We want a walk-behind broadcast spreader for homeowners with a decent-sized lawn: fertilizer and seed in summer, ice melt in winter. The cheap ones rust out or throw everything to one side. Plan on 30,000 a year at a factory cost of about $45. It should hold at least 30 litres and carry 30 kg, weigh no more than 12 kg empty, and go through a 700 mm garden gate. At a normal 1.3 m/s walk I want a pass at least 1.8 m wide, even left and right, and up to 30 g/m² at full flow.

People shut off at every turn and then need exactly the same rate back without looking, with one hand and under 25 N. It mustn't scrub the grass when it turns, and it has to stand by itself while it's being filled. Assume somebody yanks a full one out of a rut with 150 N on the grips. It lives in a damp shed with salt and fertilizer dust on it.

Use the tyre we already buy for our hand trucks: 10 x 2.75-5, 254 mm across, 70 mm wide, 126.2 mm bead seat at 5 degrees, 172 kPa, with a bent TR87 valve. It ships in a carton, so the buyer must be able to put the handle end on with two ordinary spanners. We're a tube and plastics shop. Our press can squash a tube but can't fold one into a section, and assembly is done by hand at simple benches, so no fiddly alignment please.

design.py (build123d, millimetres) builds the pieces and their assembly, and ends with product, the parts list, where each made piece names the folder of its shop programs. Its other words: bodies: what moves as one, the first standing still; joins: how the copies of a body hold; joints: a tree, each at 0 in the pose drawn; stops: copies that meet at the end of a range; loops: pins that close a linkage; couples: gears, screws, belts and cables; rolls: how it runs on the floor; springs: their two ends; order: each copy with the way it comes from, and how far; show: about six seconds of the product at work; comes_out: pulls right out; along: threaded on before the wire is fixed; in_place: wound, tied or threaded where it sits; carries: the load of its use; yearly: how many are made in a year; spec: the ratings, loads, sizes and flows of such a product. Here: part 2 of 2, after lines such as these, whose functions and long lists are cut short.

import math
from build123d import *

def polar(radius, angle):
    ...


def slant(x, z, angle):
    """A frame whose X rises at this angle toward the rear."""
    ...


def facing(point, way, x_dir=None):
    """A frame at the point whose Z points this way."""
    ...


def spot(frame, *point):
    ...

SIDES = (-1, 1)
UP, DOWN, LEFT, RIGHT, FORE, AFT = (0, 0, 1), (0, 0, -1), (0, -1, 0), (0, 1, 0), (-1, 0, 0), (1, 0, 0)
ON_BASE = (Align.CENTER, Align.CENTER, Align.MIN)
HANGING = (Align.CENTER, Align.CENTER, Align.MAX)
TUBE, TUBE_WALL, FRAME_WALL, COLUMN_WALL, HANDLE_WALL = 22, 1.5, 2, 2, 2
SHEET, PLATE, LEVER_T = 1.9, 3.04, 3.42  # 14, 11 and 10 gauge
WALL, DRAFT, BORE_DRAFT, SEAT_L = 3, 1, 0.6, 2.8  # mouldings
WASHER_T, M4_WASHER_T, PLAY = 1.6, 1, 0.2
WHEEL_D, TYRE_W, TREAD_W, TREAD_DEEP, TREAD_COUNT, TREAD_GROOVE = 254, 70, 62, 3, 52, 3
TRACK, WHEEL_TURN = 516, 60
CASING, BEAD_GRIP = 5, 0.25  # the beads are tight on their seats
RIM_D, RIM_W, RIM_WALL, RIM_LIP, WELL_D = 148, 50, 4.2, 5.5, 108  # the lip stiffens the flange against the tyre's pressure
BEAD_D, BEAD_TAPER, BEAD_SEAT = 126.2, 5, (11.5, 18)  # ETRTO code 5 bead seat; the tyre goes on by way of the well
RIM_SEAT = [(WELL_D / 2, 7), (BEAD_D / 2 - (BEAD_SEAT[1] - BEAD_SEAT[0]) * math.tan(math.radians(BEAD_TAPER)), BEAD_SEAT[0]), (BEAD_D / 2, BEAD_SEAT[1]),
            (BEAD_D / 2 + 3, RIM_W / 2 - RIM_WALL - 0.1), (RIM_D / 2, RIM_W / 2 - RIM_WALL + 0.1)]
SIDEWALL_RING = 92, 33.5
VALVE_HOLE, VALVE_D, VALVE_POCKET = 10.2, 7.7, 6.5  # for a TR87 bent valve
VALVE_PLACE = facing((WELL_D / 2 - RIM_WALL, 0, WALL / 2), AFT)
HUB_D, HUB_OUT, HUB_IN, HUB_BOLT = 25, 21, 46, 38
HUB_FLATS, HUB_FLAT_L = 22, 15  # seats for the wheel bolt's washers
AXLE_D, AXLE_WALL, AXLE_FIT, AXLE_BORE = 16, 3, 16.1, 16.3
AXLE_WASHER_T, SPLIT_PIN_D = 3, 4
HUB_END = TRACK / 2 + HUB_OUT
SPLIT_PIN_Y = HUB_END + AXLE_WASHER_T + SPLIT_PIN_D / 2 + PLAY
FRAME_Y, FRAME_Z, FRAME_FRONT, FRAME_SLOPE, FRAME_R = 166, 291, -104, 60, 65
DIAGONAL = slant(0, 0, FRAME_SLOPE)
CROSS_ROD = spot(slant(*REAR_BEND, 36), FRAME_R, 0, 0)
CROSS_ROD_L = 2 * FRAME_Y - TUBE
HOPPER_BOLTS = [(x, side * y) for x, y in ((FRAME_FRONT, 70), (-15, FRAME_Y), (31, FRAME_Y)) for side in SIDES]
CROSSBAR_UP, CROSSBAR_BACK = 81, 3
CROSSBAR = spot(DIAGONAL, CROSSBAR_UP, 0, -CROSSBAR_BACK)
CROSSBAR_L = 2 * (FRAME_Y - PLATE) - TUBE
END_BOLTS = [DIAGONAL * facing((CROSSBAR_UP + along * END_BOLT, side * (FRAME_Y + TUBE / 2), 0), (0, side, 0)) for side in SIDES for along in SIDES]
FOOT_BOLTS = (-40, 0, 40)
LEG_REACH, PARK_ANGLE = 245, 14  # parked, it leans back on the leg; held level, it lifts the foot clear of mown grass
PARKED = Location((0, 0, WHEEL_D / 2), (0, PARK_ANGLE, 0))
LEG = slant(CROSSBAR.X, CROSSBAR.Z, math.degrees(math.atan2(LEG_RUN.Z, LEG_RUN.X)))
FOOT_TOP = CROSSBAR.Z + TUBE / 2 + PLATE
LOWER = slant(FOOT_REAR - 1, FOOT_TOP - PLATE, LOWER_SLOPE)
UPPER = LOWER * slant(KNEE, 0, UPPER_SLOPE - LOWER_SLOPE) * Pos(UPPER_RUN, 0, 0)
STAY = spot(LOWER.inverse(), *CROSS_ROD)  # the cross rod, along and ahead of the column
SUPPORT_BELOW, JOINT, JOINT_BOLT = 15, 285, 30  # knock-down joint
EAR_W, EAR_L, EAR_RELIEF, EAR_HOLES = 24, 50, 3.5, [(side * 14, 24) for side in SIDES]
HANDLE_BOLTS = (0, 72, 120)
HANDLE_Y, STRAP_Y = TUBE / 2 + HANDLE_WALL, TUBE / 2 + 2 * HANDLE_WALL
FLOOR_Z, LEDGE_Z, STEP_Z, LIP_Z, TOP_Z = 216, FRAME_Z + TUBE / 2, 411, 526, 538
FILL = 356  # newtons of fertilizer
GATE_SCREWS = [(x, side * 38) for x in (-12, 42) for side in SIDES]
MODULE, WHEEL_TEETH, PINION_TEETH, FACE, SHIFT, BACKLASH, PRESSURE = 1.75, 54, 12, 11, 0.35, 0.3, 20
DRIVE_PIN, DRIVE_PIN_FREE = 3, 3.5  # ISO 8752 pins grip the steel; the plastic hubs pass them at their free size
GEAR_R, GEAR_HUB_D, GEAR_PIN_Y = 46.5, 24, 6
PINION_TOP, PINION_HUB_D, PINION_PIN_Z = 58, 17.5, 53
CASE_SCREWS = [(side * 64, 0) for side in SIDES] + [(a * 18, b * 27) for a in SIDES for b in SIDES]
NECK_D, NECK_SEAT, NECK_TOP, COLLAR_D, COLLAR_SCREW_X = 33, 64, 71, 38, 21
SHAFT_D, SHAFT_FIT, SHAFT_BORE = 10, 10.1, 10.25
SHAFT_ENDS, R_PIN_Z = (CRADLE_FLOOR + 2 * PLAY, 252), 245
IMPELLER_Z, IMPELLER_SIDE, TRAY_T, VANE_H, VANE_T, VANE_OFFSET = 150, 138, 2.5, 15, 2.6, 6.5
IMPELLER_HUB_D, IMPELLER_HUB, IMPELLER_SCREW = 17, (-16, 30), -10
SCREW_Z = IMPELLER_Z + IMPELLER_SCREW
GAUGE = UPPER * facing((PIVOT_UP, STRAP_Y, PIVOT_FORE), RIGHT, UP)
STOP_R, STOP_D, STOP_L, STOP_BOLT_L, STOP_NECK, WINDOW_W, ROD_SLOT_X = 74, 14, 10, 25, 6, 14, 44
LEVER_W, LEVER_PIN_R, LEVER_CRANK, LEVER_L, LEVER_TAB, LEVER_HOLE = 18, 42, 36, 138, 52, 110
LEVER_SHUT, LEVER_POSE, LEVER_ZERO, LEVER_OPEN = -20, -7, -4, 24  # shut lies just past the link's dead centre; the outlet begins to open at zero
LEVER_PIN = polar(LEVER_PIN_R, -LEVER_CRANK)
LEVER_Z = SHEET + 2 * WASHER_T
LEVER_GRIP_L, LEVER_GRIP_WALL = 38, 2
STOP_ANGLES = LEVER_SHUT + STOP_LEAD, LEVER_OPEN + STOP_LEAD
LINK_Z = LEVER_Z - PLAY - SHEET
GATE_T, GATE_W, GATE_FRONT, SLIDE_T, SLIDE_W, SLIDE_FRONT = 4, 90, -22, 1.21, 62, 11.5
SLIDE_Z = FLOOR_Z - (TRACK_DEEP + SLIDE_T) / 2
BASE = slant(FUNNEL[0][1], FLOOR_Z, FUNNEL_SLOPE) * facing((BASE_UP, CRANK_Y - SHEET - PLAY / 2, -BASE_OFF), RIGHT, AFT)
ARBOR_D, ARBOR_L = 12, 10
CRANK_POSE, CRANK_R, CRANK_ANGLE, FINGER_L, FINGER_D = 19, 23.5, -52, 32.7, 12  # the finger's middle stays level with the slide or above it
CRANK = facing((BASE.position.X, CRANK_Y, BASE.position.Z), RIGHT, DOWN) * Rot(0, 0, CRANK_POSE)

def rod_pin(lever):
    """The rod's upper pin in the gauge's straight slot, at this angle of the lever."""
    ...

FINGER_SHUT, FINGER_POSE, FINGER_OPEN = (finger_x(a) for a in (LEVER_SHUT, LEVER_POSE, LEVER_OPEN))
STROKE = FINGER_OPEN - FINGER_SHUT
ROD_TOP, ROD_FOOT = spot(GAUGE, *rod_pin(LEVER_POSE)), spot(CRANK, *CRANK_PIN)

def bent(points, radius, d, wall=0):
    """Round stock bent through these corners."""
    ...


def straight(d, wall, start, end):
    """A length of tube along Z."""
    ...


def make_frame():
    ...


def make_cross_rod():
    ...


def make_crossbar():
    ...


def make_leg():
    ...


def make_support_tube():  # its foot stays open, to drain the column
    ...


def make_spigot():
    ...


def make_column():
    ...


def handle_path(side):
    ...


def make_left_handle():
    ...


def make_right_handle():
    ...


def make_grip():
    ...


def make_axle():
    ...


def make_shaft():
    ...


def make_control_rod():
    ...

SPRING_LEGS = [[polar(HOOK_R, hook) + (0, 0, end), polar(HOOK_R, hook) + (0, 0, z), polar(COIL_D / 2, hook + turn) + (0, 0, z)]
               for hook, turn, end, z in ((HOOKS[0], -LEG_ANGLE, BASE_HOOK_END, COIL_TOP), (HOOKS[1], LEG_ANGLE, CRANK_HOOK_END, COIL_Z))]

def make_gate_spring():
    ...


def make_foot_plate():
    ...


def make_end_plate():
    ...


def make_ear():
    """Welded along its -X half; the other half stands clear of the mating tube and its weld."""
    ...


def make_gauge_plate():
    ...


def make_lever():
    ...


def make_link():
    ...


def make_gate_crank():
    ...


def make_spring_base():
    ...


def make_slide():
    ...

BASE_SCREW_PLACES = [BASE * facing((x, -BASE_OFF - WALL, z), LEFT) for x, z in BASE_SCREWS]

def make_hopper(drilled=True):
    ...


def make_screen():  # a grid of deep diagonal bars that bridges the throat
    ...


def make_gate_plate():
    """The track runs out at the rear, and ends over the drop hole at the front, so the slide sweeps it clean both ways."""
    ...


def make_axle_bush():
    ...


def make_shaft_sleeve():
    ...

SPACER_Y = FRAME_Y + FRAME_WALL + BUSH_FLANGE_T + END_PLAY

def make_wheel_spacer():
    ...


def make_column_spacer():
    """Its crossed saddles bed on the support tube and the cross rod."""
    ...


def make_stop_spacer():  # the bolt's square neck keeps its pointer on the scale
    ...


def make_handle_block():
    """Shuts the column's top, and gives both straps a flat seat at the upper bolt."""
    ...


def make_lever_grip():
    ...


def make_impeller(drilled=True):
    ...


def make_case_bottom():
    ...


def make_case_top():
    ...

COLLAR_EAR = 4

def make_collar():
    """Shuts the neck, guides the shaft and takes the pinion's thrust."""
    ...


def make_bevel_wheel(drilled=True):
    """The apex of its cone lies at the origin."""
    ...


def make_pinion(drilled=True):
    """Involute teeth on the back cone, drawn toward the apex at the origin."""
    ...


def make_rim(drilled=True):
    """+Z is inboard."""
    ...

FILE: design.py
# ---- Bought parts

def tyre_section(inset):
    """The casing's outline this far in, down to the rim's well."""
    crown = WHEEL_D / 2 - TREAD_DEEP - inset
    shoulder = polar(crown, math.degrees(math.asin((TREAD_W / 2 + 0.5 - inset) / crown)))
    lift = max(inset - CASING, 0)
    beads = [(r - BEAD_GRIP * (z in BEAD_SEAT), z) for r, z in RIM_SEAT] + [(RIM_D / 2 + 0.5, RIM_W / 2)]
    seat = [(r + lift, z) for r, z in RIM_SEAT[:2]] + [(RIM_D / 2 + 2, RIM_W / 2 - inset)] if inset else beads
    with BuildSketch(Plane.XZ) as section:
        with BuildLine():
            Polyline(*[(r, -z) for r, z in reversed(seat)], *seat)
            for side in SIDES:
                ThreePointArc((seat[-1][0], side * seat[-1][1]), (100, side * (TYRE_W / 2 - inset)), (shoulder.X, side * shoulder.Y))
            ThreePointArc(shoulder, (crown, 0), (shoulder.X, -shoulder.Y))
        make_face()
    return section.sketch


def make_tyre():
    pitch, row = math.pi * WHEEL_D / TREAD_COUNT, TREAD_W / 4
    half_l, half_w = (pitch - TREAD_GROOVE) / 2, (row - TREAD_GROOVE / 2) / 2
    with BuildPart() as blocks:  # one pitch of staggered chevrons
        with BuildSketch(Plane.YZ.offset(WHEEL_D / 2 - 10)):
            with Locations(*[((k % 2 - 0.5) * pitch / 2, (k - 1.5) * row) for k in range(4)]):
                Polygon((-half_l - 2, -half_w), (half_l - 2, -half_w), (half_l + 2, 0), (half_l - 2, half_w), (-half_l - 2, half_w), (2 - half_l, 0), align=None)
        extrude(amount=11)
        Sphere(WHEEL_D / 2, rotation=(0, 0, 180), mode=Mode.INTERSECT)
        Sphere(WHEEL_D / 2 - TREAD_DEEP - 1, rotation=(0, 0, 180), mode=Mode.SUBTRACT)
    with BuildPart() as tyre:
        revolve(tyre_section(0))
        revolve(tyre_section(CASING), mode=Mode.SUBTRACT)
        with Locations((0, 0, SIDEWALL_RING[1])):
            Torus(SIDEWALL_RING[0], 1.5)
        with PolarLocations(0, TREAD_COUNT):
            add(blocks.part)
    return tyre.part


def make_inner_tube():
    knee = VALVE_PLACE.position - (11, 0, 0)  # the valve points along the axle, which leaves room for the air chuck
    stem = [VALVE_PLACE.position + (RIM_WALL + 1, 0, 0), knee, knee + spot(slant(0, 0, 100), 20, 0, 0)]
    with BuildPart() as tube:
        revolve(tyre_section(CASING))
        add(bent(stem, 8, VALVE_D))
        with Locations(VALVE_PLACE):
            Cylinder(VALVE_HOLE / 2 - PLAY, RIM_WALL + 1, align=ON_BASE)
        revolve(tyre_section(CASING + 1.5), mode=Mode.SUBTRACT)
    return tube.part


def hexagon(flats, height):
    with BuildPart() as part:
        with BuildSketch():
            RegularPolygon(flats / 2, 6, major_radius=False)
        extrude(amount=height)
    with BuildPart() as bevelled:
        Cylinder(0.6 * flats, height, align=ON_BASE)
        chamfer(bevelled.edges().filter_by(GeomType.CIRCLE), 0.1 * flats - 0.02)
        add(part.part, mode=Mode.INTERSECT)
    return bevelled.part


def make_bolt(length):
    with BuildPart() as bolt:
        Cylinder(3, length, align=HANGING)
        chamfer(bolt.edges().sort_by(Axis.Z)[0], 0.6)
        add(hexagon(10, 4))
    return bolt.part


def make_lock_nut(d):
    flats, height, overall = {4: (7, 3.2, 5), 6: (10, 5.2, 7)}[d]
    with BuildPart() as nut:
        add(hexagon(flats, height))
        with Locations((0, 0, height)):
            Cone(0.47 * flats, 0.4 * flats, overall - height, align=ON_BASE)
        Hole(d / 2)
    return nut.part


def make_washer(bore, d, thickness=WASHER_T):
    return straight(d, (d - bore) / 2, 0, thickness)


def make_pan_screw(d, length, head, height):
    with BuildPart() as screw:
        Cylinder(head / 2, height, align=ON_BASE)
        fillet(screw.edges().sort_by(Axis.Z)[-1], height / 2)
        Cylinder(d / 2, length, align=HANGING)
        with BuildSketch(Plane.XY.offset(height)):
            Rectangle(d, 0.8)
            Rectangle(0.8, d)
        extrude(amount=-height / 2, mode=Mode.SUBTRACT)
    return screw.part


def make_spring_pin(d, length):
    with BuildPart() as pin:
        add(straight(d, d / 5, -length, 0))
        with Locations((0, -d / 2, 0)):
            Box(0.12 * d, d, length, align=HANGING, mode=Mode.SUBTRACT)
    return pin.part


def make_stop_bolt():
    with BuildPart() as bolt:
        with Locations((0, 0, -7.4)):
            Sphere(10.9)
        split(bisect_by=Plane.XY)
        Box(STOP_NECK, STOP_NECK, 4, align=HANGING)
        Cylinder(3, STOP_BOLT_L, align=HANGING)
    return bolt.part


def make_wing_nut():
    with BuildPart() as nut:
        with BuildSketch(Plane.XZ):
            Polygon((-4, 2.8), (4, 2.8), (11.8, 7.8), (15, 13.8), (10.2, 15.6), (4, 7.8), (-4, 7.8), (-10.2, 15.6), (-15, 13.8), (-11.8, 7.8), align=None)
        extrude(amount=1.2, both=True)
        Cone(6, 4.8, 7.8, align=ON_BASE)
        Hole(3)
    return nut.part


def make_split_pin():
    d, length, eye_w, eye_h, longer, turn = 3.6, 25, 7.1, 8, 4, math.radians(60)
    gap, shank_l = 0.01 * d, AXLE_D - 1
    r, h = (eye_w - d) / 2 + gap, eye_h - eye_w / 2
    r_foot = (h * h + gap * gap - r * r) / (2 * (r - gap))
    x, z = (r_foot + gap) * r / (r_foot + r), r_foot * h / (r_foot + r)
    with BuildPart() as pin:
        for side, leg_l in ((1, length + longer), (-1, length)):
            with BuildSketch() as section:  # half-round wire
                Circle(d / 2)
                with Locations((side * (gap - d), 0)):
                    Rectangle(2 * d, 2 * d, mode=Mode.SUBTRACT)
            with BuildLine(Plane.XZ) as leg:
                shank = Line((side * gap, 0), (side * gap, -shank_l))
                knee = TangentArc(shank @ 1, (side * (gap + d - d * math.cos(turn)), -shank_l - d * math.sin(turn)), tangent=(0, -1))
                Line(knee @ 1, knee @ 1 + knee % 1 * (leg_l - shank_l - d * turn))
            sweep(section.sketch, path=leg.line)
        with BuildLine(Plane.XZ) as eye:
            foot = TangentArc((-gap, 0), (-x, z), tangent=(0, 1))
            loop = TangentArc((-x, z), (x, z), tangent=foot % 1)
            TangentArc((x, z), (gap, 0), tangent=loop % 1)
        sweep(section.sketch, path=eye.line)
    return pin.part


def make_r_pin():
    d, length = 3, 75
    grip, loop, bend, y = (SHAFT_D + d) / 2 + 0.05, 2.4 * d, 2 * d, 3.2 * d
    x = math.sqrt((grip + bend) ** 2 - y**2)
    back = -x - math.sqrt((bend + loop) ** 2 - (y - loop) ** 2)
    f, g, tip = loop / (loop + bend), grip / (grip + bend), length + back - loop - d / 2
    with BuildPart() as pin:
        with BuildLine():
            wire = Line((tip, 0), (back, 0))
            for end in ((back + f * (-x - back), loop + f * (y - loop)), (-g * x, g * y), (g * x, g * y), (x + 0.77 * bend, y - 0.64 * bend)):
                wire = TangentArc(wire @ 1, end, tangent=wire % 1)
        with BuildSketch(Plane.YZ.offset(tip)):
            Circle(d / 2)
        sweep()
    return pin.part


def make_end_plug():
    bore = TUBE - 2 * HANDLE_WALL
    with BuildPart() as plug:
        Cylinder(TUBE / 2, 4, align=ON_BASE)
        fillet(plug.edges().sort_by(Axis.Z)[-1], 1.6)
        Cylinder(bore / 2 - 1.2, 13, align=HANGING)
        with Locations(*[(0, 0, -3 * k) for k in range(1, 5)]):
            Cylinder(bore / 2 + 0.25, 0.9)  # ribs, which the tube bends back
        with Locations((0, 0, 2.6)):
            Cylinder(bore / 2 - 2.4, 16, align=HANGING, mode=Mode.SUBTRACT)
    return plug.part


def make_tube_insert():
    return straight(TUBE - 2 * TUBE_WALL, (TUBE - 2 * TUBE_WALL - 6) / 2, -15, 0)


# ---- Places

DRIVE = facing((0, 0, 0), RIGHT, AFT) * Rot(0, 0, WHEEL_TURN)
WHEELS = [DRIVE * Pos(0, 0, -TRACK / 2), DRIVE * Location((0, 0, TRACK / 2), (0, 180, 0))]
SPINNER = Rot(0, 0, 90)
LEVER = GAUGE * Pos(0, 0, LEVER_Z) * Rot(0, 0, LEVER_POSE)
LINK_FROM = LEVER_PIN.rotate(Axis.Z, LEVER_POSE)
STOP = GAUGE * Rot(0, 0, STOP_ANGLES[1]) * Pos(STOP_R, 0, 0)
GRIPS = [UPPER * facing(path[-1], path[-1] - path[-2]) for path in map(handle_path, SIDES)]
EARS = [LOWER * Location((JOINT, 0, z), turn) for z, turn in ((-PLATE, (0, 0, 0)), (0, (180, 0, 0)), (PLATE, (0, 180, 0)), (0, (0, 0, 180)))]
FLIP = Rot(180, 0, 0)
GAUGE_WASHERS = [UPPER * facing((x, STRAP_Y + SHEET, 0), RIGHT) for x in HANDLE_BOLTS[:2]]
ROD_WASHERS = [facing(p - (0, PLAY, 0), LEFT) for p in (ROD_TOP, ROD_FOOT)]
CASE_SCREW_PLACES = [Pos(x, y, WALL) for x, y in CASE_SCREWS] + [Pos(side * COLLAR_SCREW_X, 0, NECK_SEAT + COLLAR_EAR) for side in SIDES]
CROSS_ROD_WASHERS = [facing(CROSS_ROD + (0, side * (FRAME_Y + TUBE / 2), 0), (0, side, 0)) for side in SIDES]
HANDLE_WASHER = UPPER * facing((HANDLE_BOLTS[2], STRAP_Y, 0), RIGHT)
HUB_WASHERS = [WHEELS[0] * facing((side * HUB_FLATS / 2, 0, HUB_BOLT), (side, 0, 0)) for side in SIDES]

# M4 screws from inside the hopper, with a large washer on each plastic face: the seat of the first washer, and the grip from there to the nut
GATE_SCREWED = [(Pos(x, y, FLOOR_Z + WALL), WALL + GATE_T + M4_WASHER_T) for x, y in GATE_SCREWS]
SCREWED = GATE_SCREWED + [(place, WALL + SHEET) for place in BASE_SCREW_PLACES]

# M6 bolts with lock nuts: joint, length, grip, the seats of the heads
BOLTED = [
    ("hopper", 35, WASHER_T + WALL + TUBE, [Pos(x, y, LEDGE_Z + WALL + WASHER_T) for x, y in HOPPER_BOLTS]),
    ("foot", 35, PLATE + TUBE, [Pos(CROSSBAR.X, y, FOOT_TOP) for y in FOOT_BOLTS]),
    ("crossbar", 35, TUBE + PLATE, END_BOLTS),
    ("stay", 70, STAY.Z + TUBE, [LOWER * Pos(STAY.X, 0, STAY.Z + TUBE / 2)]),
    ("spigot", 30, TUBE, [LOWER * Pos(JOINT - JOINT_BOLT, 0, -TUBE / 2) * FLIP]),
    ("column", 30, TUBE, [LOWER * Pos(JOINT + JOINT_BOLT, 0, -TUBE / 2) * FLIP]),
    ("ears", 16, 2 * PLATE, [LOWER * Pos(JOINT + x, side * y, PLATE) for x, y in EAR_HOLES for side in SIDES]),
    ("handles", 45, 2 * STRAP_Y + WASHER_T, [UPPER * facing((HANDLE_BOLTS[2], -STRAP_Y, 0), LEFT)]),
    ("gauge", 45, 2 * STRAP_Y + SHEET + WASHER_T, [UPPER * facing((x, -STRAP_Y, 0), LEFT) for x in HANDLE_BOLTS[:2]]),
    ("wheel", 35, HUB_FLATS + 2 * WASHER_T, [HUB_WASHERS[0] * Pos(0, 0, WASHER_T)]),
    ("pivot", 20, LEVER_Z + LEVER_T + 2 * WASHER_T, [GAUGE * Rot(0, 0, 90) * FLIP]),  # the nut is set for 15 N at the lever's grip
    ("link", 16, SHEET + LEVER_T + WASHER_T + 2 * PLAY, [LEVER * Pos(LEVER_PIN.X, LEVER_PIN.Y, -SHEET - 2 * PLAY) * Rot(0, 0, 90 - LEVER_CRANK) * FLIP]),
    ("crank", 25, SHEET + ARBOR_L + WASHER_T, [BASE * FLIP]),
]
BOLTS = [(joint, length, grip, seat) for joint, length, grip, seats in BOLTED for seat in seats]
CROSS_ROD_BOLT = 40
BOLT_LENGTHS = sorted({length for _, length, _, _ in BOLTED} | {CROSS_ROD_BOLT})


def seats(length):
    return [seat for _, size, _, seat in BOLTS if size == length]


if __name__ == "__main__":
    rim, tyre, inner_tube, ear, grip, plug = make_rim(), make_tyre(), make_inner_tube(), make_ear(), make_grip(), make_end_plug()
    axle_bush, wheel_spacer, insert, case_screw = make_axle_bush(), make_wheel_spacer(), make_tube_insert(), make_pan_screw(3.5, 13, 6.6, 2.9)
    bolt, nut = {length: make_bolt(length) for length in BOLT_LENGTHS}, make_lock_nut(6)
    end_plate, spring_washer = make_end_plate(), make_washer(6.1, 11.8)
    washer, large_washer = make_washer(6.4, 12), make_washer(6.4, 18)
    gate_screw, gate_washer, small_nut = make_pan_screw(4, 16, 8, 3.1), make_washer(4.3, 12, M4_WASHER_T), make_lock_nut(4)
    assembly = Compound(children=[
        make_frame(),  # Frame-1
        LOWER * facing((STAY.X, 0, STAY.Z), RIGHT, UP) * make_cross_rod(),  # Cross rod-1
        *[facing(CROSS_ROD + (0, side * CROSS_ROD_L / 2, 0), (0, side, 0)) * insert for side in SIDES],  # Tube insert
        DIAGONAL * facing((CROSSBAR_UP, 0, -CROSSBAR_BACK), RIGHT, DOWN) * make_crossbar(),  # Crossbar-1
        *[DIAGONAL * facing((CROSSBAR_UP, side * CROSSBAR_L / 2, -CROSSBAR_BACK), (0, side, 0), (side, 0, 0)) * end_plate for side in SIDES],  # End plate
        LEG * make_leg(),  # Leg-1
        Pos(0, 0, FOOT_TOP - PLATE) * make_foot_plate(),  # Foot plate-1
        LOWER * facing((0, 0, 0), AFT, UP) * make_support_tube(),  # Support tube-1
        LOWER * Pos(STAY.X, 0, STAY.Z / 2) * make_column_spacer(),  # Column spacer-1
        LOWER * facing((JOINT, 0, 0), AFT, UP) * make_spigot(),  # Spigot-1
        *[place * ear for place in EARS],  # Ear
        UPPER * make_column(),  # Column-1
        UPPER * facing((HANDLE_BOLTS[2], 0, 0), RIGHT, AFT) * make_handle_block(),  # Handle block-1
        UPPER * make_left_handle(),  # Left handle-1
        UPPER * make_right_handle(),  # Right handle-1
        *[place * grip for place in GRIPS],  # Grip
        *[place * plug for place in GRIPS],  # End plug
        make_hopper(),  # Hopper-1
        Pos(0, 0, LEDGE_Z + WALL) * make_screen(),  # Screen-1
        Pos(0, 0, FLOOR_Z) * make_gate_plate(),  # Gate plate-1
        Pos(FINGER_POSE - FINGER_SHUT, 0, SLIDE_Z) * make_slide(),  # Slide-1
        Pos(0, 0, FLOOR_Z) * FLIP * make_shaft_sleeve(),  # Shaft sleeve-1
        BASE * make_spring_base(),  # Spring base-1
        BASE * Pos(0, 0, SHEET) * make_washer(6.4, ARBOR_D, ARBOR_L),  # Spring arbor-1
        BASE * make_gate_spring(),  # Gate spring-1
        CRANK * make_gate_crank(),  # Gate crank-1
        make_control_rod(),  # Control rod-1
        GAUGE * make_gauge_plate(),  # Gauge plate-1
        LEVER * make_lever(),  # Lever-1
        LEVER * Pos(LEVER_L - LEVER_T / 2, LEVER_PIN.Y, LEVER_TAB - LEVER_GRIP_L + LEVER_GRIP_WALL) * make_lever_grip(),  # Lever grip-1
        GAUGE * facing(LINK_FROM + (0, 0, LINK_Z), UP, rod_pin(LEVER_POSE) - LINK_FROM) * make_link(),  # Link-1
        STOP * FLIP * make_stop_bolt(),  # Stop bolt-1
        STOP * Pos(0, 0, SHEET) * make_stop_spacer(),  # Stop spacer-1
        STOP * Pos(0, 0, SHEET + STOP_L) * make_wing_nut(),  # Wing nut-1
        DRIVE * make_axle(),  # Axle-1
        *[facing((0, side * (FRAME_Y + FRAME_WALL), 0), (0, side, 0)) * axle_bush for side in SIDES],  # Axle bush
        *[facing((0, side * SPACER_Y, 0), (0, side, 0)) * wheel_spacer for side in SIDES],  # Wheel spacer
        *[place * rim for place in WHEELS],  # Rim
        *[place * tyre for place in WHEELS],  # Tyre
        *[place * inner_tube for place in WHEELS],  # Inner tube
        DRIVE * Pos(0, 0, HUB_END + PLAY) * make_washer(17, 30, AXLE_WASHER_T),  # Axle washer-1
        DRIVE * facing((AXLE_D / 2, 0, SPLIT_PIN_Y), AFT, RIGHT) * make_split_pin(),  # Split pin-1
        DRIVE * make_bevel_wheel(),  # Bevel wheel-1
        DRIVE * facing((12, 0, GEAR_PIN_Y), AFT) * make_spring_pin(DRIVE_PIN, 24),  # Wheel pin-1
        make_case_top(),  # Case top-1
        FLIP * make_case_bottom(),  # Case bottom-1
        make_collar(),  # Collar-1
        SPINNER * make_shaft(),  # Shaft-1
        SPINNER * make_pinion(),  # Pinion-1
        SPINNER * facing((8, 0, PINION_PIN_Z), AFT) * make_spring_pin(DRIVE_PIN, 16),  # Pinion pin-1
        SPINNER * Pos(0, 0, IMPELLER_Z) * make_impeller(),  # Impeller-1
        SPINNER * facing((IMPELLER_HUB_D / 2 - 0.06, 0, SCREW_Z), AFT) * make_pan_screw(4, 25, 8, 3.1),  # Impeller screw-1
        SPINNER * facing((0.06 - IMPELLER_HUB_D / 2, 0, SCREW_Z), FORE) * small_nut,  # Lock nut M4-1
        SPINNER * Pos(0, 0, R_PIN_Z) * make_r_pin(),  # R-pin-1
        *[place * case_screw for place in CASE_SCREW_PLACES],  # Case screw
        *[seat * Pos(0, 0, M4_WASHER_T) * gate_screw for seat, _ in SCREWED],  # Gate screw
        *[seat * gate_washer for seat, _ in SCREWED],  # Gate washer
        *[seat * Pos(0, 0, -length) * gate_washer for seat, length in GATE_SCREWED],  # Gate washer
        *[seat * Pos(0, 0, -length) * FLIP * small_nut for seat, length in SCREWED],  # Lock nut M4
        *[seat * bolt[16] for seat in seats(16)],  # Bolt M6x16
        *[seat * bolt[20] for seat in seats(20)],  # Bolt M6x20
        *[seat * bolt[25] for seat in seats(25)],  # Bolt M6x25
        *[seat * bolt[30] for seat in seats(30)],  # Bolt M6x30
        *[seat * bolt[35] for seat in seats(35)],  # Bolt M6x35
        *[seat * bolt[45] for seat in seats(45)],  # Bolt M6x45
        *[seat * bolt[70] for seat in seats(70)],  # Bolt M6x70
        *[place * Pos(0, 0, WASHER_T) * bolt[CROSS_ROD_BOLT] for place in CROSS_ROD_WASHERS],  # Bolt M6x40
        *[seat * Pos(0, 0, -length) * FLIP * nut for _, _, length, seat in BOLTS],  # Lock nut M6
        *[place * Pos(0, 0, WASHER_T) * nut for place in ROD_WASHERS],  # Lock nut M6
        *[place * washer for place in GAUGE_WASHERS + ROD_WASHERS + [LEVER * Pos(LEVER_PIN.X, LEVER_PIN.Y, LEVER_T), HANDLE_WASHER] + HUB_WASHERS],  # Washer
        *[Pos(x, y, LEDGE_Z + WALL) * large_washer for x, y in HOPPER_BOLTS],  # Large washer
        *[place * large_washer for place in (GAUGE * Pos(0, 0, SHEET), LEVER * Pos(0, 0, LEVER_T), BASE * Pos(0, 0, SHEET + ARBOR_L))],  # Large washer
        GAUGE * Pos(0, 0, SHEET + WASHER_T) * make_washer(6.4, 18),  # Friction washer-1
        *[place * spring_washer for place in [LEVER * Pos(0, 0, LEVER_T + WASHER_T)] + CROSS_ROD_WASHERS],  # Spring washer
    ])
    assembly.location = PARKED


def at(point):
    """A point of the level spreader, as it stands parked."""
    return list(spot(PARKED, *point))


def way(direction):
    return list(Vector(direction).rotate(Axis.Y, PARK_ANGLE))


def copies(name, *numbers):
    return [f"{name}-{n}" for n in numbers]


def put(names, direction=None, travel=60):
    step = {"put": [names] if isinstance(names, str) else names}
    return step | {"from": way(direction), "travel": travel} if direction else step


def fasteners(joint):
    """Each bolt of a joint, with its nut, its seat and its length."""
    return [(f"Bolt M6x{length}-{[b[1] for b in BOLTS[:n]].count(length)}", f"Lock nut M6-{n}", seat, length)
            for n, (name, length, _, seat) in enumerate(BOLTS, 1) if name == joint]


def bolts_in(joint):
    return [put(bolt, seat.z_axis.direction, length + 2) for bolt, _, seat, length in fasteners(joint)]


def nuts_on(joint):
    return [put(nut, -seat.z_axis.direction, 16) for _, nut, seat, _ in fasteners(joint)]


def bolt_up(joint):
    return bolts_in(joint) + nuts_on(joint)


def made(name, material, finish):
    return {"folder": name.lower().replace(" ", "_"), "material": material, "finish": finish}


def thread(male, d, pitch, start, end):
    return {"male": male, "d": d, "pitch": pitch, "from": list(start), "to": list(end)}


def bought(name, material, finish, grams, **more):
    return {"bought": name, "material": material, "finish": finish, "grams": grams, **more}


def hinge(name, on, moves, point, axis=RIGHT, **more):
    return {"name": name, "type": "hinge", "on": on, "moves": moves, "at": at(point), "axis": way(axis), **more}


MADE = {
    ("mild steel S235", "grey paint"): ["Cross rod", "Crossbar", "End plate", "Leg", "Foot plate"],
    ("structural steel S355", "grey paint"): ["Frame", "Support tube", "Column", "Ear", "Left handle", "Right handle"],
    ("mild steel S235", "zinc steel"): ["Link", "Gate crank", "Spring base"],
    ("structural steel S355", "zinc steel"): ["Spigot", "Axle", "Shaft", "Control rod", "Gauge plate", "Lever"],
    ("stainless steel 304", "stainless steel"): ["Slide"],
    ("stainless spring steel 301", "stainless steel"): ["Gate spring"],
    ("PP", "dark grey plastic"): ["Impeller", "Gate plate", "Screen"],
    ("PP", "light grey plastic"): ["Hopper"],
    ("PP-GF30", "light grey plastic"): ["Rim"],
    ("PA6-GF30", "dark grey plastic"): ["Case top", "Case bottom", "Pinion", "Column spacer", "Handle block"],
    ("PA6", "dark grey plastic"): ["Collar", "Axle bush", "Shaft sleeve", "Stop spacer"],
    ("acetal (POM)", "white plastic"): ["Bevel wheel"],
    ("acetal (POM)", "dark grey plastic"): ["Wheel spacer"],
    ("TPE", "black rubber"): ["Grip", "Lever grip"],
}
TYRE = "pneumatic tyre 10 x 2.75-5 with inner tube and TR87 valve, block tread, 254 x 70, 172 kPa"  # sold as a set
ROD_NUTS = copies("Lock nut M6", len(BOLTS) + 1, len(BOLTS) + 2)
STAY_WAY, COLUMN_WAY, BASE_WAY = LOWER.z_axis.direction, LOWER.x_axis.direction, BASE.y_axis.direction
ACROSS_AXLE = DRIVE.x_axis.direction
WING_NUT_TURNS = STOP_BOLT_L - SHEET - STOP_L
LEVER_RANGE = [LEVER_SHUT - LEVER_POSE, LEVER_OPEN - LEVER_POSE]

product = {
    "name": "Walk-behind broadcast spreader",
    "yearly": 30000,
    "pieces": {
        **{name: made(name, *stock) for stock, names in MADE.items() for name in names},
        "Tyre": bought(TYRE, "rubber", "black rubber", 700),
        "Inner tube": bought(TYRE, "butyl rubber", "black rubber", 150, flexible=True),
        "End plug": bought("ribbed tube end plug for tube dia. 22 x 1-2", "polyethylene", "black plastic", 2, flexible=True),  # only its ribs bend
        "Tube insert": bought("threaded tube insert M6, knurled, for bore 19", "mild steel", "zinc steel", 28, threads=[thread(False, 6, 1, (0, 0, 0), (0, 0, -15))]),
        "Spring arbor": bought("round spacer M6 x 10, bore 6.4, outside 12, nylon", "pa6", "natural white nylon", 0.9),
        "Stop bolt": bought("carriage bolt M6 x 25, DIN 603, class 4.6, zinc plated", "zinc steel", "zinc steel", 7.8, threads=[thread(True, 6, 1, (0, 0, -STOP_BOLT_L), (0, 0, -7))]),
        "Split pin": bought("opened split pin ISO1234 4 x 25, in 16 mm pin, zinc-plated steel", "mild steel", "zinc steel", 2.9, set=True),
        "R-pin": bought("R-clip 3 x 75, for 10 mm pin, zinc-plated", "spring steel", "zinc steel", 7, flexible=True),
        "Wheel pin": bought("slotted spring pin ISO 8752 3 x 24, heavy duty, 6.32 kN", "spring steel", "oiled spring steel", 0.8),
        "Pinion pin": bought("slotted spring pin ISO 8752 3 x 16, heavy duty, 6.32 kN", "spring steel", "oiled spring steel", 0.5),
        "Large washer": bought("large or penny washer ISO7093 M6, 18 x 1.6, zinc steel", "mild steel", "zinc steel", 2.8),
        "Gate washer": bought("large or penny washer ISO7093 M4, 12 x 1, zinc steel", "mild steel", "zinc steel", 0.8),
        "Friction washer": bought("plastic washer M6, 6.4 x 18 x 1.6, wide, nylon", "pa6", "natural white nylon", 0.4),
        "Spring washer": bought("spring lock washer M6, DIN 127 B, 6.1 x 11.8 x 1.6", "spring steel", "zinc steel", 0.8),
        **{f"Bolt M6x{length}": {"bought": f"ISO4017 M6x{length}"} for length in BOLT_LENGTHS},
        **{f"Lock nut {size}": {"bought": f"ISO10511 {size}"} for size in ("M4", "M6")},
        "Washer": {"bought": "ISO7089 M6"},
        "Axle washer": {"bought": "ISO7089 M16"},
        "Wing nut": {"bought": "DIN315 M6"},
        "Impeller screw": {"bought": "ISO7045 M4x25"},
        "Case screw": {"bought": "TAPPING 3.5x13"},
        "Gate screw": {"bought": "ISO7045 M4x16"},
    },
    "bodies": {
        "frame": ["Frame-1"],
        "axle": ["Axle-1", "Bevel wheel-1", "Wheel pin-1", "Rim-1", "Tyre-1", "Inner tube-1", "Axle washer-1", "Split pin-1", "Washer-7", "Washer-8", *fasteners("wheel")[0][:2]],
        "free wheel": ["Rim-2", "Tyre-2", "Inner tube-2"],
        "spinner": ["Shaft-1", "Pinion-1", "Pinion pin-1", "Impeller-1", "Impeller screw-1", "Lock nut M4-1", "R-pin-1"],
        "lever": ["Lever-1", "Lever grip-1", "Washer-5", *fasteners("link")[0][:2]],
        "link": ["Link-1"],
        "rod": ["Control rod-1", "Washer-3", "Washer-4", *ROD_NUTS],
        "crank": ["Gate crank-1"],
        "slide": ["Slide-1"],
        "stop": ["Stop bolt-1", "Stop spacer-1"],
        "wing nut": ["Wing nut-1"],
    },
    "joins": [
        *[[piece, "Crossbar-1", "weld"] for piece in ("Leg-1", "End plate-1", "End plate-2")], ["Foot plate-1", "Support tube-1", "weld"],  # all welds are MIG
        *[[ear, tube, "weld"] for ear, tube in zip(copies("Ear", 1, 2, 3, 4), ["Support tube-1"] * 2 + ["Column-1"] * 2)],
        *[[f"{piece}-{n}", handle, "press"] for piece in ("Grip", "End plug") for n, handle in ((1, "Left handle-1"), (2, "Right handle-1"))],
        *[[insert, "Cross rod-1", "press"] for insert in copies("Tube insert", 1, 2)],
        *[[bush, "Frame-1", "press"] for bush in copies("Axle bush", 1, 2)],
        ["Shaft sleeve-1", "Hopper-1", "press"], ["Lever grip-1", "Lever-1", "press"],
        ["Wheel pin-1", "Axle-1", "press"], ["Pinion pin-1", "Shaft-1", "press"],
        ["R-pin-1", "Shaft-1", "clamp"],  # one leg goes through the shaft and the other springs round it
        *[[f"Tyre-{n}", f"Rim-{n}", "press"] for n in (1, 2)],  # the air in the tube presses the beads on the rim
        ["Split pin-1", "Axle-1", "stake"],
        ["Screen-1", "Hopper-1", "rests"],
    ],
    "joints": [
        hinge("axle", "frame", "axle", (0, 0, 0)),
        hinge("free wheel", "axle", "free wheel", (0, TRACK / 2, 0)),
        hinge("spinner", "frame", "spinner", (0, 0, NECK_TOP), UP),
        hinge("lever", "frame", "lever", LEVER.position, range=LEVER_RANGE, holds_by=["Friction washer-1", "Lever-1"]),
        # Link, rod, crank and slide have no ranges of their own: the loops tie them to the lever's.
        hinge("link", "lever", "link", spot(LEVER, *LEVER_PIN)),
        hinge("rod", "link", "rod", ROD_TOP),
        hinge("crank", "frame", "crank", CRANK.position),
        {"name": "slide", "type": "slide", "on": "frame", "moves": "slide", "at": at((FINGER_POSE, 0, SLIDE_Z)), "axis": way(AFT)},
        hinge("stop", "frame", "stop", GAUGE.position, range=[LEVER_SHUT - LEVER_OPEN, 0], after={"wing nut": 180, "lever": LEVER_RANGE[0]}, holds_by=["Stop spacer-1", "Gauge plate-1"]),
        {"name": "wing nut", "type": "screw", "on": "stop", "moves": "wing nut", "at": at(STOP.position), "axis": way(RIGHT), "pitch": 1, "range": [0, 360 * WING_NUT_TURNS], "comes_out": True},
    ],
    "stops": [
        {"joint": "lever", "at": LEVER_RANGE[0], "between": [fasteners("link")[0][0], "Gauge plate-1"]},
        {"joint": "lever", "at": LEVER_RANGE[1], "between": ["Lever-1", "Stop spacer-1"]},  # with the stop set to full flow
    ],

    "loops": [
        {"between": ["frame", "rod"], "type": "slot", "at": at(ROD_TOP), "axis": way(RIGHT), "along": way(UPPER.x_axis.direction)},
        {"between": ["rod", "crank"], "at": at(ROD_FOOT), "axis": way(RIGHT)},
        {"between": ["slide", "crank"], "type": "slot", "at": at(spot(CRANK, FINGER_L, 0, SHEET / 2)), "axis": way(RIGHT), "along": way(UP)},
    ],
    "couples": [{"follows": "spinner", "drive": "axle", "ratio": WHEEL_TEETH / PINION_TEETH, "between": ["Pinion-1", "Bevel wheel-1"]}],
    "springs": [{"copy": "Gate spring-1", "from": ["frame", at(spot(BASE, *SPRING_LEGS[0][0]))], "to": ["crank", at(spot(BASE, *SPRING_LEGS[1][0]))]}],
    "rolls": {"along": [-1, 0, 0], "wheels": [["axle", "Tyre-1"], ["free wheel", "Tyre-2"]]},
    "order": [
        # The axle is clamped by its left end, and a carriage slides the frame on with the gear between its eyes; V-blocks on both sides of the hub take the pin's press
        {"group": "chassis", "steps": [put("Axle-1"), put(["Frame-1", "Bevel wheel-1"], RIGHT, 600), put("Wheel pin-1", ACROSS_AXLE), put("Axle bush-1", LEFT, 130), put("Axle bush-2", RIGHT, 130)]},
        put("@chassis"),
        put("Case bottom-1", DOWN, 80), put("Case top-1", UP, 80), put(copies("Case screw", *range(1, 7)), UP, 30),  # packed with grease for life
        {"group": "shaft", "steps": [put("Shaft-1"), put("Pinion-1", DOWN), put("Pinion pin-1", RIGHT)]},
        put("@shaft", UP, 100), put("Collar-1", UP, 210), put(copies("Case screw", 7, 8), UP, 30),
        put("Impeller-1", UP, 130), put("Impeller screw-1", RIGHT, 30), put("Lock nut M4-1", LEFT, 15),
        {"group": "gate", "steps": [put("Gate plate-1"), put("Slide-1", AFT, 110)]},
        {"group": "base", "steps": [put("Spring base-1"), *bolts_in("crank")]},
        {"group": "hopper", "steps": [
            put("Hopper-1"), put("@base", BASE_WAY), put(copies("Gate washer", 5, 6), -BASE_WAY, 20), put(copies("Gate screw", 5, 6), -BASE_WAY, 20), put(copies("Lock nut M4", 6, 7), BASE_WAY, 15),
            put("Gate crank-1", RIGHT), put("Spring arbor-1", RIGHT), put("Gate spring-1", RIGHT), put("Large washer-9", RIGHT), *nuts_on("crank"),
            put("Shaft sleeve-1", DOWN, 20), put("@gate", DOWN), put(copies("Gate washer", 1, 2, 3, 4), UP, 20), put(copies("Gate screw", 1, 2, 3, 4), UP, 20),
            put(copies("Gate washer", 7, 8, 9, 10), DOWN, 15), put(copies("Lock nut M4", 2, 3, 4, 5), DOWN, 15)]},
        put("@hopper", UP, 120), put(copies("Large washer", *range(1, 7)), UP), *bolt_up("hopper"),
        {"put": ["R-pin-1"], "path": [way((0, -52, 0)), way((0, 0, 300))]}, put("Screen-1", UP, 250),
        {"group": "cross rod", "steps": [put("Cross rod-1"), put("Tube insert-1", LEFT), put("Tube insert-2", RIGHT), *bolts_in("stay"), put("Column spacer-1", -STAY_WAY)]},
        put("@cross rod", -STAY_WAY, 100), put("Spring washer-2", LEFT), put("Spring washer-3", RIGHT), put("Bolt M6x40-1", LEFT), put("Bolt M6x40-2", RIGHT),
        {"group": "support", "steps": [put("Support tube-1"), put("Foot plate-1", FORE), put("Ear-1", RIGHT), put("Ear-2", LEFT)]},
        {"group": "leg", "steps": [put("Crossbar-1"), put("End plate-1", LEFT), put("End plate-2", RIGHT), put("Leg-1", LEG.x_axis.direction), put("@support", UP), *bolt_up("foot")]},
        put("@leg", -STAY_WAY, 150), *bolt_up("crossbar"), *nuts_on("stay"),
        put("Spigot-1", COLUMN_WAY), *bolt_up("spigot"),
        {"group": "column", "steps": [put("Column-1"), put("Ear-3", RIGHT), put("Ear-4", LEFT)]},
        put("@column", COLUMN_WAY, 70), *bolt_up("column"), *bolt_up("ears"),
        *[{"group": f"{name.lower()} handle", "steps": [put(f"{name} handle-1"), put(f"Grip-{n}", end.z_axis.direction, 130), put(f"End plug-{n}", end.z_axis.direction)]}
          for n, name, end in ((1, "Left", GRIPS[0]), (2, "Right", GRIPS[1]))],
        put("@left handle", LEFT), *bolts_in("handles"), put("Handle block-1", RIGHT), put("@right handle", RIGHT), put("Washer-6", RIGHT), *nuts_on("handles"),
        {"group": "lever", "steps": [put("Lever-1"), put("Lever grip-1", RIGHT), put("Link-1", LEFT), *bolts_in("link"), put("Washer-5", RIGHT), *nuts_on("link")]},
        {"group": "gauge", "steps": [
            put("Gauge plate-1"), *bolts_in("pivot"), put("Large washer-7", RIGHT), put("Friction washer-1", RIGHT), put("@lever", RIGHT), put("Large washer-8", RIGHT),
            put("Spring washer-1", RIGHT), *nuts_on("pivot"), put("Stop bolt-1", LEFT), put("Stop spacer-1", RIGHT), put("Wing nut-1", RIGHT)]},
        *bolts_in("gauge"), put("@gauge", RIGHT), put(copies("Washer", 1, 2), RIGHT), *nuts_on("gauge"),
        put("Control rod-1", RIGHT, 40), put(copies("Washer", 3, 4), LEFT, 15), put(ROD_NUTS, LEFT, 15),
        # Tyre and tube are levered over the rim's flange and pumped up
        {"group": "left wheel", "steps": [put("Rim-1"), {"put": ["Tyre-1", "Inner tube-1"], "in_place": "opened"}]},
        {"group": "right wheel", "steps": [put("Rim-2"), {"put": ["Tyre-2", "Inner tube-2"], "in_place": "opened"}]},
        put("Wheel spacer-1", LEFT, 130), put("@left wheel", LEFT, 100), put("Washer-7", -ACROSS_AXLE, 15), *bolts_in("wheel"), put("Washer-8", ACROSS_AXLE, 15), *nuts_on("wheel"),
        put("Wheel spacer-2", RIGHT, 130), put("@right wheel", RIGHT, 100), put("Axle washer-1", RIGHT), put("Split pin-1", ACROSS_AXLE, 30),
    ],
    "show": [
        {"move": {"lever": LEVER_RANGE[0]}, "seconds": 0.8},
        {"move": {"roll": 300, "lever": LEVER_RANGE[1]}, "seconds": 1.2},
        {"move": {"roll": 1200}, "seconds": 2.6, "steady": True},
        {"move": {"roll": 1400, "lever": LEVER_RANGE[0]}, "seconds": 1.2},
    ],
    "carries": [{"on": ["Hopper-1"], "newtons": FILL}],  # the fill presses on floor and walls, not on the lip
    "spec": {
        "work": [{"drive": "lever", "by": "hand", "out": "slide", "travel": STROKE, "newtons": 15}],
        "loads": [{"on": "Hopper-1", "newtons": FILL, "way": list(DOWN), "at": at((0, 0, STEP_Z))}],  # the fill's weight acts at its middle
    },
}
